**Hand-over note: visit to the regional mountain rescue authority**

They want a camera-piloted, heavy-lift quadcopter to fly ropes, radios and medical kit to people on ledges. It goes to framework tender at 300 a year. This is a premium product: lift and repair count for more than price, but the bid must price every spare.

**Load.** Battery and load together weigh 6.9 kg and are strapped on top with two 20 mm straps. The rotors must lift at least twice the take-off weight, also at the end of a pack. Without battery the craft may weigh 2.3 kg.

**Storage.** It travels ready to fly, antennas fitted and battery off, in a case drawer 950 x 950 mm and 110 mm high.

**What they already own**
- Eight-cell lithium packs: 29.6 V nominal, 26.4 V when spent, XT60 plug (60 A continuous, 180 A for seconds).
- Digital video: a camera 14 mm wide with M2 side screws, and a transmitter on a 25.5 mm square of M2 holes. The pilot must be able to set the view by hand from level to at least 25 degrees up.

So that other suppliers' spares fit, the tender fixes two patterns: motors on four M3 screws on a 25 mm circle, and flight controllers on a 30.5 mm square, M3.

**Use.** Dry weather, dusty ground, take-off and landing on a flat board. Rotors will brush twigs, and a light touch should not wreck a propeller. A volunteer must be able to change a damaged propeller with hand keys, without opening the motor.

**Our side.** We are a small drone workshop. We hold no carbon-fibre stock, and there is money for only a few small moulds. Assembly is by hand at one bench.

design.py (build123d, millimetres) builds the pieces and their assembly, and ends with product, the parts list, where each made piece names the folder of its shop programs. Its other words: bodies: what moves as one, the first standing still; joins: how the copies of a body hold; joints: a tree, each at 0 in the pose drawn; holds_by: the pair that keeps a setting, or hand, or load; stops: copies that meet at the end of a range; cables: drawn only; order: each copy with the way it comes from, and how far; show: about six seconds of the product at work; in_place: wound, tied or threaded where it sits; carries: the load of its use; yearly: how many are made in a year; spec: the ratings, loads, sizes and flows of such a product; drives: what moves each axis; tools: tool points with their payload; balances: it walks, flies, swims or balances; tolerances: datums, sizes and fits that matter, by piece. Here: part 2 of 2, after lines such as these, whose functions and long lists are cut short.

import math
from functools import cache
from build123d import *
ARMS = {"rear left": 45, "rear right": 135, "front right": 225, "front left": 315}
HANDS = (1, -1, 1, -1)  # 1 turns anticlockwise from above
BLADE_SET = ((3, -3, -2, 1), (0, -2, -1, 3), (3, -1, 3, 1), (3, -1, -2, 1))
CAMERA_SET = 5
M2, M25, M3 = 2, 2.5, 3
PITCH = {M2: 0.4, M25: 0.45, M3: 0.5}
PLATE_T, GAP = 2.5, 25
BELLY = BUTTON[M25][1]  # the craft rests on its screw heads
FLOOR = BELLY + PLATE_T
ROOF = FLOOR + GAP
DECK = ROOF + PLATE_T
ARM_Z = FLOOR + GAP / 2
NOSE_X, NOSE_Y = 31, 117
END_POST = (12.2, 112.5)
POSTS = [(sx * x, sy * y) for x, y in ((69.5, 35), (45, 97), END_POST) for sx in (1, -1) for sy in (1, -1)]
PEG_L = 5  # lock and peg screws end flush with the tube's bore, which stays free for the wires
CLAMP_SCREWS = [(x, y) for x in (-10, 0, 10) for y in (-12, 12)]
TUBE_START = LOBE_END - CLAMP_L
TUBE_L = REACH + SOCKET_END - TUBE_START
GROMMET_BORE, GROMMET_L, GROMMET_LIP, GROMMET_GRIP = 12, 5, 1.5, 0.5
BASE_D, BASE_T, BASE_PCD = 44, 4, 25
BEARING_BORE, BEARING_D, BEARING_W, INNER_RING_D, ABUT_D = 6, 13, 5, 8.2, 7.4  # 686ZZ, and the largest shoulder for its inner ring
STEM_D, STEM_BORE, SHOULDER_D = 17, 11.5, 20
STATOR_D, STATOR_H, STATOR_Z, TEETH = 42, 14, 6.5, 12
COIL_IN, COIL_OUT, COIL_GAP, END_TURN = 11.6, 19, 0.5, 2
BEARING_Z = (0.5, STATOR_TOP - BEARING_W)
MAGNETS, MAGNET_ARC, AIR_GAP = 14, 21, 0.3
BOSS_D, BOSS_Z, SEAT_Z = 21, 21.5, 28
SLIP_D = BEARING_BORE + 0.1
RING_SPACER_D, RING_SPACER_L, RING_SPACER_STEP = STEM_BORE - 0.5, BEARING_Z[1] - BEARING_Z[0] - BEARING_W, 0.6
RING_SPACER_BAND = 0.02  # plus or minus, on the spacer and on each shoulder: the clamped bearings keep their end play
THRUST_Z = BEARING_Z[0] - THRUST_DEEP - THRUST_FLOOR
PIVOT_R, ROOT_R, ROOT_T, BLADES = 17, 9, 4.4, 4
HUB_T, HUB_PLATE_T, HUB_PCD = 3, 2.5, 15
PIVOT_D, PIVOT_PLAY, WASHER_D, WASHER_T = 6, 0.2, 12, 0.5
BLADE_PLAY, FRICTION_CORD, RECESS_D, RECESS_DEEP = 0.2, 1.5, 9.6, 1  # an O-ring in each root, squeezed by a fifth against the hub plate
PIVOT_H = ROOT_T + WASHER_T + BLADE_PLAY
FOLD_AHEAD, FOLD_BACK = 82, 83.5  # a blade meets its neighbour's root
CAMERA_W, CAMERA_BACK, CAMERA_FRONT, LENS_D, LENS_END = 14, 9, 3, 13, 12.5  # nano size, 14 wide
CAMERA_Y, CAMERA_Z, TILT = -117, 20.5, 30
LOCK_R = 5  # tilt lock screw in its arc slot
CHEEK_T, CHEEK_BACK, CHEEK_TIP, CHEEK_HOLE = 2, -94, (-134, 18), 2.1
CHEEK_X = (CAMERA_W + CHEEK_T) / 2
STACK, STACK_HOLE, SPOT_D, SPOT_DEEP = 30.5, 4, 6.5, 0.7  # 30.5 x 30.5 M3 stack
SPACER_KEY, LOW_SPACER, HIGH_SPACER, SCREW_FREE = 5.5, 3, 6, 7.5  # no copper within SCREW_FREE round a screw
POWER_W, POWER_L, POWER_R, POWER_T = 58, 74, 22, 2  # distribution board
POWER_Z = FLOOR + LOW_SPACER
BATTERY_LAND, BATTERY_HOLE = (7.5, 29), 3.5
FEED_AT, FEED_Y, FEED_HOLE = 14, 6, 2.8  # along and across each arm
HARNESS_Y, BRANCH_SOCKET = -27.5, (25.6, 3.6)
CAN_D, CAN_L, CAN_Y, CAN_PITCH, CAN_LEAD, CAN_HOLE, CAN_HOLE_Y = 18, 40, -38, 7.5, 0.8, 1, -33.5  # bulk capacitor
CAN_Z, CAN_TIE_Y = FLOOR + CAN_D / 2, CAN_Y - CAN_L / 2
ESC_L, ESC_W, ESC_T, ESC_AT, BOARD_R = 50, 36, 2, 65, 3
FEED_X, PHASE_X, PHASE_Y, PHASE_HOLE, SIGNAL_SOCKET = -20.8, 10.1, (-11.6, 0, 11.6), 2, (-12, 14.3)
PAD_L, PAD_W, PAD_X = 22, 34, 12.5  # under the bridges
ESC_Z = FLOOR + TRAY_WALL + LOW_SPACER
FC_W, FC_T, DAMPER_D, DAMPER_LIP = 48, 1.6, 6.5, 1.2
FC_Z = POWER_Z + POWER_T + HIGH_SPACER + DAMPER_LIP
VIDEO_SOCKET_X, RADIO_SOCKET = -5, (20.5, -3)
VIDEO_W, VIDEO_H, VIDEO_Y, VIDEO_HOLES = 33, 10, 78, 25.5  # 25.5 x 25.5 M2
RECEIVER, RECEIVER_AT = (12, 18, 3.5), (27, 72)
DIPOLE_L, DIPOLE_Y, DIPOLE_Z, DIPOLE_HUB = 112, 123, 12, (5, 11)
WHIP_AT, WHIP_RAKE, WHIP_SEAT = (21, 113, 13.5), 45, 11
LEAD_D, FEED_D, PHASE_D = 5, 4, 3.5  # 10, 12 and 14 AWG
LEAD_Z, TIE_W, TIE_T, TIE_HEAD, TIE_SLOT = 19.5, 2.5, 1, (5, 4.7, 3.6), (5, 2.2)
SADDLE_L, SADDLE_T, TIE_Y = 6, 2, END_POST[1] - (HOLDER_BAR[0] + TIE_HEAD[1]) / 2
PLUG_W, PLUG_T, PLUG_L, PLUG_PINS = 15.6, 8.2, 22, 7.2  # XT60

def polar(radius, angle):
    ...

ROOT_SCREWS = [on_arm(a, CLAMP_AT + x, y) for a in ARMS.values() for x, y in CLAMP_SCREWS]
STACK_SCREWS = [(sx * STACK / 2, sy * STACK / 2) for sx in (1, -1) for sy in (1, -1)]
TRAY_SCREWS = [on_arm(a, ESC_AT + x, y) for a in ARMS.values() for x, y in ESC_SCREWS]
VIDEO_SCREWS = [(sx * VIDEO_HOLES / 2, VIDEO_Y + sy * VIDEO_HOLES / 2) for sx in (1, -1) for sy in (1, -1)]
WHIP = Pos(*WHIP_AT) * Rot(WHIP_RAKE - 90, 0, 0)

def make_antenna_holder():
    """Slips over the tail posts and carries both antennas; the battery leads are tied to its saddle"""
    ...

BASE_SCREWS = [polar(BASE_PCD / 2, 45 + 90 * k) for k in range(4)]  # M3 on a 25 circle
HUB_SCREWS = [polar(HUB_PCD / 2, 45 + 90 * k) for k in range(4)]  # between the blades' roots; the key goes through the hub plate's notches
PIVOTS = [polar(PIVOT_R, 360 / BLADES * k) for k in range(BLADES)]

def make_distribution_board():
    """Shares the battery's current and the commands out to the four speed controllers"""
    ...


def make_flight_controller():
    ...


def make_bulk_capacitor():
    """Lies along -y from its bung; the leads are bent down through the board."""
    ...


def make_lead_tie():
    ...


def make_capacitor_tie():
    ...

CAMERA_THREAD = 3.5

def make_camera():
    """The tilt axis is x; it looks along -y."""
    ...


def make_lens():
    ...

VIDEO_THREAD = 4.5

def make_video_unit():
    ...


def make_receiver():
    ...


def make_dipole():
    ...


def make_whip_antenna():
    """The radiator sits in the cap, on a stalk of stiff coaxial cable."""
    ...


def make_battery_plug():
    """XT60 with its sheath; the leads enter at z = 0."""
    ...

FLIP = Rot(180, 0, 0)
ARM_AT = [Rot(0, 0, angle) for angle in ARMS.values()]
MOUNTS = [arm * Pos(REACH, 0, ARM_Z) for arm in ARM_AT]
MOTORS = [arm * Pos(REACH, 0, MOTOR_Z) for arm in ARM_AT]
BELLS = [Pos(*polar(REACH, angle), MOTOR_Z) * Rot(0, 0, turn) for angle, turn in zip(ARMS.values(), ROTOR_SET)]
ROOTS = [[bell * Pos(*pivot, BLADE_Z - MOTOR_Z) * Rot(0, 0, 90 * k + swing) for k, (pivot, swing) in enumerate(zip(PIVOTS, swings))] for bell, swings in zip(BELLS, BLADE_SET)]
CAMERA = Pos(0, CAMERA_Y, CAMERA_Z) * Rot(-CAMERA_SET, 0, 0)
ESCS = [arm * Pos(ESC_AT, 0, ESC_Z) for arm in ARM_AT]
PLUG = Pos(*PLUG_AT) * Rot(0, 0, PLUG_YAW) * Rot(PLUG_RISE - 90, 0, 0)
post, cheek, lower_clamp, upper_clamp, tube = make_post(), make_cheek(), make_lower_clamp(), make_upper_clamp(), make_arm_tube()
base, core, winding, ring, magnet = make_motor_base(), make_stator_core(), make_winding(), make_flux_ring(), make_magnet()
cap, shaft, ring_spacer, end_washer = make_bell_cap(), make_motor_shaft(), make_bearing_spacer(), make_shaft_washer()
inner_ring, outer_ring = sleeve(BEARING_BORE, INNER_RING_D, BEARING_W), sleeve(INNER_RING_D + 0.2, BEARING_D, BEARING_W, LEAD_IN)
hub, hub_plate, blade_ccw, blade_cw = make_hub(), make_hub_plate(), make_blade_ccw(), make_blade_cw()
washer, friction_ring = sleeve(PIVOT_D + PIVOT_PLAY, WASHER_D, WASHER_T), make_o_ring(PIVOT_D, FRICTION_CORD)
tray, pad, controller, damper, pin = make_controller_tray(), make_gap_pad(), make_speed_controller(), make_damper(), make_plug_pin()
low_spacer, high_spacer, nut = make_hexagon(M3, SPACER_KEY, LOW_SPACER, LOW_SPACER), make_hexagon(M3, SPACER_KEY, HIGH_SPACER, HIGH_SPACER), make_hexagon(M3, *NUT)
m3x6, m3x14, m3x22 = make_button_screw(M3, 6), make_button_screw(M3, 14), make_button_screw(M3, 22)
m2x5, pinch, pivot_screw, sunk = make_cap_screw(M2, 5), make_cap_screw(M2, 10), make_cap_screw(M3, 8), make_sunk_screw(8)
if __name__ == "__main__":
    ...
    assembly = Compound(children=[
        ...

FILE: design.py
        *[at * Pos(*hole, -PLATE_T) * FLIP * m3x6 for at in MOTORS for hole in BASE_SCREWS],  # Motor screw
        *[at * core for at in MOTORS],  # Stator core
        *[at * winding for at in MOTORS],  # Stator winding
        *[at * Pos(0, 0, z) * outer_ring for at in MOTORS for z in BEARING_Z],  # Bearing outer ring
        *[at * Pos(0, 0, z) * inner_ring for at in BELLS for z in BEARING_Z],  # Bearing inner ring
        *[at * cap for at in BELLS],  # Bell cap
        *[at * ring for at in BELLS],  # Flux ring
        *[at * Rot(0, 0, 360 / MAGNETS * k) * magnet for at in BELLS for k in range(MAGNETS)],  # Magnet
        *[at * shaft for at in BELLS],  # Motor shaft
        *[at * Pos(0, 0, BEARING_Z[0] + BEARING_W) * ring_spacer for at in BELLS],  # Bearing spacer
        *[at * Pos(0, 0, THRUST_Z) * end_washer for at in BELLS],  # Shaft washer
        *[at * Pos(0, 0, THRUST_Z) * FLIP * m3x6 for at in BELLS],  # Shaft screw
        *[at * Pos(0, 0, SEAT_Z) * hub for at in BELLS],  # Hub
        *[at * Pos(*hole, SEAT_Z + HUB_T) * sunk for at in BELLS for hole in HUB_SCREWS],  # Hub screw
        *[at * Pos(0, 0, -ROOT_T / 2 - WASHER_T) * washer for roots in ROOTS for at in roots],  # Lower pivot washer
        *[at * Pos(0, 0, (ROOT_T + BLADE_PLAY - RECESS_DEEP) / 2) * friction_ring for roots in ROOTS for at in roots],  # Pivot O-ring
        *[at * blade_ccw for roots in ROOTS[0::2] for at in roots],  # Blade CCW
        *[at * blade_cw for roots in ROOTS[1::2] for at in roots],  # Blade CW
        *[at * Pos(0, 0, SEAT_Z + HUB_T + PIVOT_H) * hub_plate for at in BELLS],  # Hub plate
        *[at * Pos(*pivot, SEAT_Z + HUB_T + PIVOT_H + HUB_PLATE_T) * pivot_screw for at in BELLS for pivot in PIVOTS],  # Pivot screw
        *[Location(Plane.YZ.offset(x - CHEEK_T / 2)) * cheek for x in (CHEEK_X, -CHEEK_X)],  # Camera cheek
        CAMERA * make_camera(),  # Camera-1
        CAMERA * make_lens(),  # Camera lens-1
        *[CAMERA * Pos(side * (CAMERA_W / 2 + CHEEK_T), 0, z) * Rot(0, side * 90, 0) * m2x5 for side in (1, -1) for z in (0, -LOCK_R)],  # Camera screw
        *[Pos(*at, BELLY + SPOT_DEEP) * FLIP * m3x22 for at in STACK_SCREWS],  # Stack screw
        *[Pos(*at, z - LOW_SPACER) * low_spacer for places, z in ((STACK_SCREWS, POWER_Z), (TRAY_SCREWS, ESC_Z)) for at in places],  # Board spacer
        Pos(0, 0, POWER_Z) * make_distribution_board(),  # Distribution board-1
        Pos(0, CAN_Y, CAN_Z) * make_bulk_capacitor(),  # Bulk capacitor-1
        Pos(0, CAN_TIE_Y, CAN_Z) * make_capacitor_tie(),  # Capacitor tie-1
        *[Pos(*at, POWER_Z + POWER_T) * high_spacer for at in STACK_SCREWS],  # Stack spacer
        Pos(0, 0, FC_Z) * make_flight_controller(),  # Flight controller-1
        *[Pos(*at, FC_Z) * damper for at in STACK_SCREWS],  # Board damper
        *[Pos(*at, FC_Z + FC_T + DAMPER_LIP) * nut for at in STACK_SCREWS],  # Stack nut
        *[at * Pos(0, 0, FLOOR - ESC_Z) * tray for at in ESCS],  # Controller tray
        *[at * Pos(PAD_X, 0, -LOW_SPACER) * pad for at in ESCS],  # Gap pad
        *[at * controller for at in ESCS],  # Speed controller
        *[Pos(*at, BELLY + SPOT_DEEP) * FLIP * m3x14 for at in TRAY_SCREWS],  # Tray screw
        *[Pos(*at, ESC_Z + ESC_T) * nut for at in TRAY_SCREWS],  # Tray nut
        Pos(0, VIDEO_Y, FLOOR) * make_video_unit(),  # Video unit-1
        *[Pos(*at, BELLY + SPOT_DEEP) * FLIP * m2x5 for at in VIDEO_SCREWS],  # Video screw
        Pos(*RECEIVER_AT, FLOOR) * make_receiver(),  # Receiver-1
        Pos(0, 0, 0) * make_antenna_holder(),  # Antenna holder-1
        Pos(0, DIPOLE_Y, DIPOLE_Z) * Rot(0, 90, 0) * make_dipole(),  # Control antenna-1
        WHIP * make_whip_antenna(),  # Video antenna-1
        Pos(0, TIE_Y, LEAD_Z) * make_lead_tie(),  # Lead tie-1
        PLUG * make_battery_plug(),  # Battery plug-1
        *[PLUG * Pos(side * PLUG_PINS / 2, 0, 0) * pin for side in (1, -1)],  # Plug pin
    ])


# ---------------------------------------------------------------- Product
def copies(name, count, start=0):
    return [f"{name}-{start + k + 1}" for k in range(count)]


def of_arm(arm, name, count=1):
    """That arm's copies of a piece, of which each arm has count."""
    return copies(name, count, arm * count)


def blades_of(arm):
    return copies("Blade CCW" if HANDS[arm] > 0 else "Blade CW", BLADES, arm // 2 * BLADES)


def xyz(place, *point):
    return [round(v, 3) for v in (place * Pos(*point)).position]


def way(place, *direction):
    return [round(v, 5) for v in (place * Pos(*direction)).position - place.position]


def put(names, side=None, travel=40):
    return {"put": names, "from": side, "travel": travel} if side else {"put": names}


ABOVE, BELOW = [0, 0, 1], [0, 0, -1]


def arm_steps(k):
    """A bell, its motor, the arm and the propeller are built aside.
    The bell is balanced to G6.3 with putty in its skirt. Opposite blades are paired by weight within 0.02 g, and the propeller is balanced as a unit."""
    one = lambda name, count=1: of_arm(k, name, count)
    inward, sideways = way(ARM_AT[k], -1, 0, 0), way(ARM_AT[k], 0, 1, 0)
    bearings = list(zip(one("Bearing outer ring", 2), one("Bearing inner ring", 2)))
    return [
        {"group": f"bell {k + 1}", "steps": [put(one("Bell cap")), put(one("Motor shaft"), ABOVE), put(one("Flux ring"), BELOW), put(one("Magnet", MAGNETS), BELOW)]},
        {"group": f"motor {k + 1}", "steps": [
            put(one("Motor base")), put(list(bearings[0]), BELOW), put(one("Bearing spacer"), ABOVE), put(list(bearings[1]), ABOVE), put(one("Stator core") + one("Stator winding"), ABOVE),
            put([f"@bell {k + 1}"], ABOVE), put(one("Shaft washer"), BELOW), put(one("Shaft screw"), BELOW),
            put(one("Motor plate"), BELOW), put(one("Motor screw", 4), BELOW)]},
        {"group": f"arm {k + 1}", "steps": [
            put(one("Motor mount")), put(one("Arm tube"), inward, 50), put(one("Peg screw"), BELOW), put(one("Pinch screw", 2), sideways), put(one("Tube grommet"), inward),
            put([f"@motor {k + 1}"], ABOVE), put(one("Plate screw", 4), ABOVE), put(one("Mount cover"), BELOW), put(one("Cover screw", 4), BELOW)]},
        {"group": f"propeller {k + 1}", "steps": [  # its four hub screws are captive under the hub plate
            put(one("Hub")), put(one("Hub screw", 4), ABOVE), put(one("Lower pivot washer", BLADES), ABOVE), put(blades_of(k), ABOVE),
            put(one("Pivot O-ring", BLADES), ABOVE), put(one("Hub plate"), ABOVE), put(one("Pivot screw", BLADES), ABOVE)]}]


def floor_steps():
    """Each post, clamp and spacer is held on the bottom plate and screwed from below before the next comes."""
    pairs = [(of_arm(k, "Post"), of_arm(k, "Belly screw")) for k in range(len(POSTS))]
    pairs += [(of_arm(k, "Lower clamp"), copies("Belly screw", len(CLAMP_SCREWS), len(POSTS) + k * len(CLAMP_SCREWS)) + copies("Lock screw", 1, 4 + k)) for k in range(4)]
    pairs += [(of_arm(k, "Board spacer"), of_arm(k, "Stack screw")) for k in range(4)]
    pairs += [(copies("Board spacer", 1, 4 + k), of_arm(k, "Tray screw")) for k in range(len(TRAY_SCREWS))]
    return [step for piece, screws in pairs for step in (put(piece, ABOVE), put(screws, BELOW))]


def phase_wire(k, n):
    """From the winding down through base and plate, and along the tube with slack, to its land."""
    arm, inward, side = ARM_AT[k], way(ARM_AT[k], -1, 0, 0), n - 1
    across = side * (PHASE_D + 0.2)
    return cable(PHASE_D, "black rubber", [
        (xyz(MOTORS[k], -15, across, STATOR_Z - END_TURN), BELOW), (xyz(MOTORS[k], -15, across, 0), BELOW),
        (xyz(MOUNTS[k], -18.4, across, 3.4), way(arm, -1, 0, -1)), (xyz(MOUNTS[k], -26.5, across, 0), inward),
        *[(xyz(arm, TUBE_START + TUBE_L * share, across, ARM_Z + wave), inward) for share, wave in ((0.75, -3), (0.5, 3), (0.25, -3))], (xyz(arm, TUBE_START - GROMMET_LIP, across, ARM_Z), inward),
        (xyz(ESCS[k], PHASE_X, PHASE_Y[n], ESC_T + PHASE_D / 2), way(arm, -1, side, -0.6))])


def on_board(at, wire):
    """A wire's middle where it lies flat on a land of the distribution board."""
    return [*at, POWER_Z + POWER_T + wire / 2]


def feed_wire(k, side):
    """From the distribution board to a speed controller, in a bow round the stack's spacer; side -1 is plus."""
    arm = ARM_AT[k]
    start, end = on_board(xyz(arm, FEED_AT, side * FEED_Y)[:2], FEED_D), xyz(ESCS[k], FEED_X, side * FEED_Y, ESC_T + FEED_D / 2)
    bow = xyz(arm, (FEED_AT + ESC_AT + FEED_X) / 2, side * (FEED_Y + 2.5), end[2])
    return cable(FEED_D, POLES[side], [(start, way(arm, 1, side * 0.3, 0.1)), (bow, way(arm, 1, 0, 0.05)), (end, way(arm, 1, -side * 0.3, 0))])


def battery_lead(side):
    x = side * LEAD_D / 2
    return cable(LEAD_D, POLES[side], [
        (on_board((side * BATTERY_LAND[0], BATTERY_LAND[1]), LEAD_D), AFT), ([x, VIDEO_Y - 12, LEAD_Z], AFT), ([x, TIE_Y, LEAD_Z], AFT), ([x, NOSE_Y + 2, LEAD_Z], AFT),
        ([side * PLUG_PINS / 2 - 2.5, 142, 17], [-0.15, 1, 0]), (xyz(PLUG, side * PLUG_PINS / 2, 0, 0), way(PLUG, 0, 0, 1))])


def signal_lead(k):
    """Command, ground and telemetry, from a socket of the distribution board to a speed controller's."""
    arm, (sx, sy) = ARM_AT[k], (round(v) for v in polar(math.sqrt(2), list(ARMS.values())[k]))
    over_feeds = [(xyz(arm, 33.5, -21, 13.5), way(arm, 1, 0.5, 0.5)), (xyz(arm, 36, 3, 19), way(arm, 0.3, 1, 0.15))] if sx == sy else [(xyz(arm, 32, 20, 15), way(arm, 1, -0.3, 0.8))]
    return cable(1.6, "grey plastic", [
        ([sx * POWER_W / 2, sy * BRANCH_SOCKET[1], POWER_Z + POWER_T + 1.5], [sx, 0, 0]), *over_feeds,
        (xyz(ESCS[k], SIGNAL_SOCKET[0] - 8, SIGNAL_SOCKET[1], ESC_T + 12.5), way(arm, 1, 0, 0)), (xyz(ESCS[k], *SIGNAL_SOCKET, ESC_T + 4.5), BELOW)])


def receiver_wire(pin, finish):
    """One of four side by side; pin counts from the socket's middle."""
    return cable(0.8, finish, [
        ([RADIO_SOCKET[0], RADIO_SOCKET[1] + pin, FC_Z + FC_T + 4.5], ABOVE), ([RADIO_SOCKET[0] - 4, RADIO_SOCKET[1] + pin, FC_Z + FC_T + 8.5], [-1, 0, 0]),
        ([8.5 + pin, 8, UNDER_STRAPS], AFT), ([9.5 + pin, 28, 21], [0.1, 1, -0.3]), ([11.5 + pin, 45, 15], [0.2, 1, -0.3]),
        ([RECEIVER_AT[0] + pin, RECEIVER_AT[1] - RECEIVER[1] / 2, FLOOR + 2], [0.6, 1, -0.2])])


def cable(d, finish, through):
    return {"d": d, "finish": finish, "through": [[p[2] if len(p) > 2 else "frame", list(p[0]), list(p[1])] for p in through]}


def made(folder, material, finish, **more):
    return {"folder": folder, "material": material, "finish": finish, **more}


def unit(name, material, finish, grams, **more):
    return {"bought": name, "material": material, "finish": finish, "grams": grams, **more}


def locked(screw, finish="blackened steel"):
    return {"bought": f"{screw} with thread lock", "finish": finish}


def patched(screw, finish="blackened steel"):
    """A dry lock, for screws that touch ASA or ABS."""
    return {"bought": f"{screw} with nylon patch", "finish": finish}


def tapped(size, start, end):
    return {"male": False, "d": size, "pitch": PITCH[size], "from": list(start), "to": list(end)}


LAMINATE = "carbon fibre"
CARBON, STEEL = "#303033 plastic", "stainless steel"
STATOR = "wound stator 4214, 12 slots, 380 KV, 30 V 41 A, 200 C wire, with three 14 AWG silicone leads"
CAMERA_UNIT = "digital FPV nano camera 14 mm, 3.3 V, with coaxial lead"
PLUG_UNIT = "XT60H battery plug, 60 A, 180 A burst"
AFT = [0, 1, 0]
POLES = {-1: "red plastic", 1: "black plastic"}  # silicone sheaths
SOCKET_Z = FC_Z + FC_T + 1.5
UNDER_STRAPS = ROOF - 5  # the battery straps pass above the wires and the stack's screws
ROTOR_PARTS = [("Bell cap", 1), ("Flux ring", 1), ("Magnet", MAGNETS), ("Motor shaft", 1), ("Bearing inner ring", 2), ("Bearing spacer", 1), ("Shaft washer", 1), ("Shaft screw", 1),
               ("Hub", 1), ("Hub screw", 4), ("Lower pivot washer", BLADES), ("Pivot O-ring", BLADES), ("Hub plate", 1), ("Pivot screw", BLADES)]
ROTORS = [f"{name} rotor" for name in ARMS]
FOLDS = [(k, n, f"{name} blade {n + 1}") for k, name in enumerate(ARMS) for n in range(BLADES)]


def fold_range(k, n):
    ends = (-FOLD_BACK, FOLD_AHEAD) if HANDS[k] > 0 else (-FOLD_AHEAD, FOLD_BACK)
    return [end - BLADE_SET[k][n] for end in ends]


def spin(turns):
    return {rotor: 360 * turns * hand for rotor, hand in zip(ROTORS, HANDS)}


product = {
    "name": "Tube-arm FPV quadcopter",
    "yearly": 300,
    "pieces": {
        "Bottom plate": made("bottom_plate", LAMINATE, CARBON),
        "Top plate": made("top_plate", LAMINATE, CARBON),
        "Camera cheek": made("camera_cheek", LAMINATE, CARBON),
        "Motor plate": made("motor_plate", LAMINATE, CARBON),
        "Arm tube": made("arm_tube", LAMINATE, CARBON),
        "Post": made("post", "aluminium 6061-T6", "black anodised"),
        "Lower clamp": made("lower_clamp", "aluminium 6061-T6", "black anodised"),
        "Upper clamp": made("upper_clamp", "aluminium 6061-T6", "black anodised"),
        "Motor mount": made("motor_mount", "aluminium 6061-T6", "black anodised"),
        "Mount cover": made("mount_cover", "ASA", "black plastic"),
        "Motor base": made("motor_base", "aluminium 7075-T6", "black anodised"),
        "Bell cap": made("bell_cap", "aluminium 7075-T6", "aluminium"),
        "Flux ring": made("flux_ring", "mild steel S235", "black paint"),
        "Motor shaft": made("motor_shaft", "stainless steel 420", STEEL),
        "Bearing spacer": made("bearing_spacer", "aluminium 7075-T6", "aluminium"),
        "Shaft washer": made("shaft_washer", "stainless steel 303", STEEL),
        "Hub": made("hub", "aluminium 7075-T6", "black anodised"),
        "Hub plate": made("hub_plate", "aluminium 7075-T6", "black anodised"),
        "Blade CCW": made("blade_ccw", "PA6-GF30", "#2c2c2e plastic"),
        "Blade CW": made("blade_cw", "PA6-GF30", "#2c2c2e plastic"),
        "Antenna holder": made("antenna_holder", "PA12", "black plastic"),
        "Controller tray": made("controller_tray", "aluminium 6063-T6", "black anodised"),
        "Distribution board": made("distribution_board", "FR4", "black plastic"),
        "Speed controller": made("speed_controller", "FR4", "black plastic"),
        "Flight controller": made("flight_controller", "FR4", "black plastic"),
        "Stator core": unit(STATOR, "silicon steel", "dark green paint", 58),
        "Stator winding": unit(STATOR, "copper", "#54201c paint", 42),
        "Magnet": unit("arc magnet N38SH, 15.5 x 8 x 1.4", "NdFeB", "nickel", 1.3),
        "Bearing outer ring": {"bought": "BEARING 686"},
        "Bearing inner ring": {"bought": "BEARING 686"},
        "Pivot O-ring": {"bought": "ORING 6x1.5"},
        "Lower pivot washer": unit("ptfe washer 6.2 x 12 x 0.5", "PTFE", "black plastic", 0.09),
        **{name: locked("ISO7380 M2.5x8", STEEL) for name in ("Belly screw", "Deck screw", "Plate screw")},
        **{name: locked("ISO7380 M3x6") for name in ("Motor screw", "Shaft screw")},
        **{name: locked(f"ISO7380 M3x{PEG_L}") for name in ("Lock screw", "Peg screw")},
        "Camera screw": patched("ISO4762 M2x5", STEEL),
        "Video screw": locked("ISO4762 M2x5", STEEL),
        "Cover screw": patched("ISO7380 M2.5x8"),
        "Clamp screw": locked("ISO7380 M2.5x20", STEEL),
        "Pivot screw": locked("ISO4762 M3x8", STEEL),
        "Pinch screw": locked("ISO4762 M2x10"),
        "Hub screw": locked("ISO10642 M3x8"),
        "Stack screw": locked("ISO7380 M3x22"),
        "Tray screw": locked("ISO7380 M3x14"),
        **{name: {"bought": "ISO10511 M3"} for name in ("Stack nut", "Tray nut")},
        **{name: unit(f"hexagon spacer M3 x {high}, tapped through, brass", "brass", "nickel", grams, threads=[tapped(M3, (0, 0, high), (0, 0, 0))])
           for name, high, grams in (("Board spacer", LOW_SPACER, 0.5), ("Stack spacer", HIGH_SPACER, 1))},
        "Gap pad": unit("soft insulating thermal gap pad 22 x 34 x 3.5, 6 W/mK, self-adhesive", "silicone", "grey rubber", 7),
        "Bulk capacitor": unit("electrolytic capacitor 2200 uF 63 V, low ESR, 18 x 40", "aluminium", "black plastic", 15),
        "Board damper": unit("rubber grommet for a 4 mm hole, M3, 1.6 mm board", "rubber", "black rubber", 0.1),
        "Tube grommet": unit("rubber push-in grommet for a 15 mm bore", "rubber", "black rubber", 0.6),
        **{name: unit("cable tie 2.5 x 100, nylon, 80 N", "pa66", "black plastic", 0.3, flexible=True) for name in ("Lead tie", "Capacitor tie")},
        "Camera": unit(CAMERA_UNIT, "ABS", "black plastic", 4, threads=[  # in brass inserts
            tapped(M2, (side * CAMERA_W / 2, 0, z), (side * (CAMERA_W / 2 - CAMERA_THREAD), 0, z)) for side in (1, -1) for z in (0, -LOCK_R)]),
        "Camera lens": unit(CAMERA_UNIT, "glass", "#10141f plastic", 0.2),
        "Video unit": unit("digital video transmitter 5.8 GHz, 12 V 9 W, 25.5 x 25.5", "aluminium", "dark grey paint", 18, threads=[
            tapped(M2, (x, y - VIDEO_Y, 0), (x, y - VIDEO_Y, VIDEO_THREAD)) for x, y in VIDEO_SCREWS]),
        "Receiver": unit("control receiver 915 MHz, 5 V 0.5 W, in shrink sleeve", "FR4", "black plastic", 1.5),
        "Control antenna": unit("T antenna 915 MHz with coaxial lead", "TPU", "dark grey plastic", 3),
        "Video antenna": unit("capped whip antenna 5.8 GHz, circular polarised, 110 long, with coaxial lead", "ABS", "black plastic", 6),
        "Battery plug": unit(PLUG_UNIT, "PA6", "#f2d23c plastic", 2.5),
        "Plug pin": unit(PLUG_UNIT, "brass", "gold", 1.2),
    },
    "bodies": {
        "frame": ["Bottom plate-1"],
        **{rotor: [copy for name, count in ROTOR_PARTS for copy in of_arm(k, name, count)] for k, rotor in enumerate(ROTORS)},
        **{name: [blades_of(k)[n]] for k, n, name in FOLDS},
        "camera": ["Camera-1", "Camera lens-1", *copies("Camera screw", 4)],
    },
    "joins": [
        *[[f"{a}-{k}", f"{b}-{k}", how] for k in range(1, 5) for a, b, how in (
            ("Upper clamp", "Arm tube", "clamp"), ("Lower clamp", "Arm tube", "clamp"), ("Motor mount", "Arm tube", "clamp"), ("Tube grommet", "Arm tube", "press"),
            ("Stator core", "Motor base", "glue"), ("Flux ring", "Bell cap", "glue"), ("Motor shaft", "Bell cap", "press"), ("Gap pad", "Controller tray", "glue"))],
        *[[copy, f"Motor base-{k + 1}", "press"] for k in range(4) for copy in of_arm(k, "Bearing outer ring", 2)],
        *[[copy, f"Flux ring-{k + 1}", "glue"] for k in range(4) for copy in of_arm(k, "Magnet", MAGNETS)],
        ["Receiver-1", "Bottom plate-1", "glue"],  # double-sided tape
        ["Control antenna-1", "Antenna holder-1", "snap"], ["Video antenna-1", "Antenna holder-1", "glue"], ["Lead tie-1", "Antenna holder-1", "tie"],
        ["Bulk capacitor-1", "Distribution board-1", "solder"], ["Capacitor tie-1", "Bulk capacitor-1", "tie"],
    ],
    "joints": [
        *[{"name": rotor, "type": "hinge", "on": "frame", "moves": rotor, "at": xyz(MOTORS[k], 0, 0, STATOR_Z), "axis": ABOVE} for k, rotor in enumerate(ROTORS)],
        *[{"name": name, "type": "hinge", "on": ROTORS[k], "moves": name, "at": xyz(ROOTS[k][n], 0, 0, 0), "axis": ABOVE, "range": fold_range(k, n),
           "holds_by": [of_arm(k, "Pivot O-ring", BLADES)[n], blades_of(k)[n]]} for k, n, name in FOLDS],
        {"name": "camera tilt", "type": "hinge", "on": "frame", "moves": "camera", "at": [0, CAMERA_Y, CAMERA_Z], "axis": [-1, 0, 0], "range": [-CAMERA_SET, TILT - CAMERA_SET],
         "holds_by": ["Camera cheek-1", "Camera-1"]},
    ],
    "stops": [{"joint": "camera tilt", "at": at, "between": ["Camera screw-2", "Camera cheek-1"]} for at in (-CAMERA_SET, TILT - CAMERA_SET)],
    # 380 KV gives 0.0251 N m an ampere: 1.02 N m at 41 A, the class's rating in its propeller's wash, and 1.13 at 45 A; 11,250 rpm unloaded at 29.6 V.
    # The propeller turns these into 48 N at 7,700 rpm and 53 N at 8,100, which take 27.1 and 28.9 V with 0.17 ohm of hot winding, leads and bridge.
    # 9.1 kg hovers at 5,300 rpm, 0.50 N m and 20 A. Air from the propeller passes the cap's windows, the windings, the base's vents and the cover's grille.
    "drives": [{"joint": rotor, "by": [f"Stator core-{k + 1}", f"Flux ring-{k + 1}"], "rated": 1.02, "peak": 1.13, "speed": 67500, "brake": False} for k, rotor in enumerate(ROTORS)],
    "tools": [{"on": "Top plate-1", "at": [0, 0, DECK], "payload_kg": 6.9}],  # battery and load together
    "carries": [{"on": ["Top plate-1"], "newtons": 161}],  # battery and load at peak thrust, 2.4 g
    "balances": True,

    # Rails
    #   VBAT 29.6 V (33.6 full) from the pilot's 8S pack: XT60, two 10 AWG leads, the distribution board, and a 12 AWG pair to each speed controller.
    #   A loaded hover takes 1,420 W with all losses and video: 48 A, and 54 A from a spent pack at 26.4 V. All four drives at their rating take 149 A, at peak 176 A.
    #   The XT60 bears 60 A without a pause and 180 A for seconds; the flight controller holds the sum to that by the controllers' shunts.
    #   As on all such craft the motors' supply has no fuse; the flight controller's has one of 1 A, on the distribution board, ahead of its wire.
    #   Ripple and surges: 2,200 uF at the distribution board, two hybrid capacitors on each speed controller, and on every board a diode that clamps
    #   at 58 V; converters, transistors and capacitors on VBAT bear 60 V or more.
    #   On each speed controller: 10 V for the gate driver and 3.3 V for the processor, from VBAT. Its 7 W at the rating go through the gap pad to the tray.
    #   On the flight controller, from VBAT: 12 V 0.75 A for video, 5 V for the receiver, 3.3 V for processor and sensors. USB and the 5 V converter each feed through a diode.
    # Loads and inputs
    #   Each motor: its own speed controller, three 14 AWG wires inside its tube; 41 A, 45 A peak; back-EMF in place of an encoder; no brake.
    #   Power wires are soldered flat on lands, as in such craft; all others have keyed plugs, with one 28 AWG wire to a contact.
    #   Supply, commands and telemetry: an eight-wire ribbon from the flight controller to the distribution board, and a three-wire lead from there to each speed controller.
    #   Video unit: six-wire lead. Camera: coaxial lead from the video unit. Receiver: four wires.
    #   Stop: disarming by radio or the lost-link failsafe shuts all bridges; the plug isolates.
    "cables": [
        *[phase_wire(k, n) for k in range(4) for n in range(3)],
        *[battery_lead(side) for side in POLES],
        *[feed_wire(k, side) for k in range(4) for side in POLES],
        cable(0.8, "grey plastic", [([0, HARNESS_Y, POWER_Z + POWER_T + 4.5], ABOVE), ([0, -FC_W / 2 + 1, SOCKET_Z], AFT)]),
        *[signal_lead(k) for k in range(4)],
        cable(2, "red plastic", [([VIDEO_SOCKET_X, FC_W / 2 - 1, SOCKET_Z], AFT), ([-10.5, 42, 17], [-0.1, 1, -0.4]), ([-11.5, VIDEO_Y - VIDEO_W / 2, FLOOR + 5], AFT)]),
        *[receiver_wire(k - 1.5, f"{colour} plastic") for k, colour in enumerate(("red", "black", "white", "yellow"))],
        cable(2, "grey plastic", [(xyz(CAMERA, 0, CAMERA_BACK, 0), way(CAMERA, 0, 1, 0), "camera"), ([-3, -91, 19], [-0.5, 1, 0]), ([-9.5, -66, UNDER_STRAPS], AFT), ([-9.5, 18, UNDER_STRAPS], AFT),
                                  ([-21, 48, UNDER_STRAPS], [-0.4, 1, 0]), ([-27, 72, 14], [-0.1, 1, -0.5]), ([-VIDEO_W / 2, VIDEO_Y + 6, FLOOR + 5], [1, 0, 0])]),
        cable(1.2, "black plastic", [([RECEIVER_AT[0], RECEIVER_AT[1] + RECEIVER[1] / 2, FLOOR + 2], AFT), ([28, 91, 11], [-0.2, 1, 0.8]), ([19, 99, 15], [-1, 0.1, 0]), ([7, 100, DIPOLE_Z], [-1, 0.3, -0.2]),
                                     ([0, END_POST[1] - 3, DIPOLE_Z], AFT), ([0, DIPOLE_Y - DIPOLE_HUB[0] / 2, DIPOLE_Z], AFT)]),
        cable(1.2, "black plastic", [([VIDEO_W / 2, VIDEO_Y, FLOOR + 5], [1, 0, 0]), ([WHIP_AT[0] + 1.5, VIDEO_Y + 6, FLOOR + 5], AFT), ([WHIP_AT[0], 101, FLOOR + 4], AFT), (list(WHIP_AT), way(WHIP, 0, 0, 1))]),
    ],
    "order": [
        *[step for k in range(4) for step in arm_steps(k)],
        {"group": "camera", "steps": [put(["Camera-1", "Camera lens-1"]), put(["Camera cheek-1"], [1, 0, 0]), put(["Camera cheek-2"], [-1, 0, 0]),
                                      put(copies("Camera screw", 2), [1, 0, 0]), put(copies("Camera screw", 2, 2), [-1, 0, 0])]},
        {"group": "flight controller", "steps": [put(["Flight controller-1"]), put(copies("Board damper", 4), ABOVE)]},
        {"group": "antennas", "steps": [put(["Antenna holder-1"]), put(["Control antenna-1"], AFT), put(["Video antenna-1"], way(WHIP, 0, 0, 1))]},
        {"group": "distribution board", "steps": [put(["Distribution board-1"]), put(["Bulk capacitor-1"], ABOVE)]},
        put(["Bottom plate-1"]), put(copies("Controller tray", 4), ABOVE), *floor_steps(),
        put(["@distribution board"], ABOVE), put(copies("Stack spacer", 4), ABOVE), {"put": ["Capacitor tie-1"], "in_place": "tied"},
        put(copies("Gap pad", 4), ABOVE), put(copies("Speed controller", 4), ABOVE), put(copies("Tray nut", 8), ABOVE),
        put(["Video unit-1"], ABOVE), put(copies("Video screw", 4), BELOW), put(["Receiver-1"], ABOVE), put(["@antennas"], ABOVE),
        *[put([f"@arm {k + 1}"], ABOVE, 60) for k in range(4)], put(copies("Upper clamp", 4), ABOVE), put(copies("Lock screw", 4), ABOVE),
        put(["Battery plug-1", *copies("Plug pin", 2)], AFT), {"put": ["Lead tie-1"], "in_place": "tied"},
        put(["@flight controller"], ABOVE), put(copies("Stack nut", 4), ABOVE), put(["@camera"], ABOVE),
        put(["Top plate-1"], ABOVE), put(copies("Clamp screw", len(ROOT_SCREWS)), ABOVE), put(copies("Deck screw", len(POSTS)), ABOVE),
        *[put([f"@propeller {k + 1}"], ABOVE) for k in range(4)],
    ],
    "show": [
        {"move": {"camera tilt": TILT - CAMERA_SET, **{name: -50 * HANDS[k] for k, n, name in FOLDS}}, "seconds": 1},
        {"move": {**spin(1), **{name: -BLADE_SET[k][n] for k, n, name in FOLDS}}, "seconds": 1.5},
        {"move": spin(7), "seconds": 3, "steady": True},
        {"move": {**spin(8), "camera tilt": 0}, "seconds": 1},
    ],
    "tolerances": {  # the bearings' shoulders from the mounting face, and the spacer's length
        "Motor base": {"features": [{"at": [(STEM_BORE + BEARING_D) / 4, 0, z], "place": RING_SPACER_BAND} for z in (BEARING_Z[0] + BEARING_W, BEARING_Z[1])]},
        "Bearing spacer": {"features": [{"at": [(SLIP_D + ABUT_D) / 4, 0, RING_SPACER_L], "place": RING_SPACER_BAND}]},
    },
    "spec": {
        "grams": 2200,
        "volts": 29.6,
        "size": [846, 846, None],
        "mates": [["Motor base-1", f"PCD {BASE_PCD}"], ["Flight controller-1", f"holes {STACK}"]],
        "loads": [{"on": "Motor base-1", "newtons": 53, "way": ABOVE}],  # peak thrust; the four arms are alike
    },
}
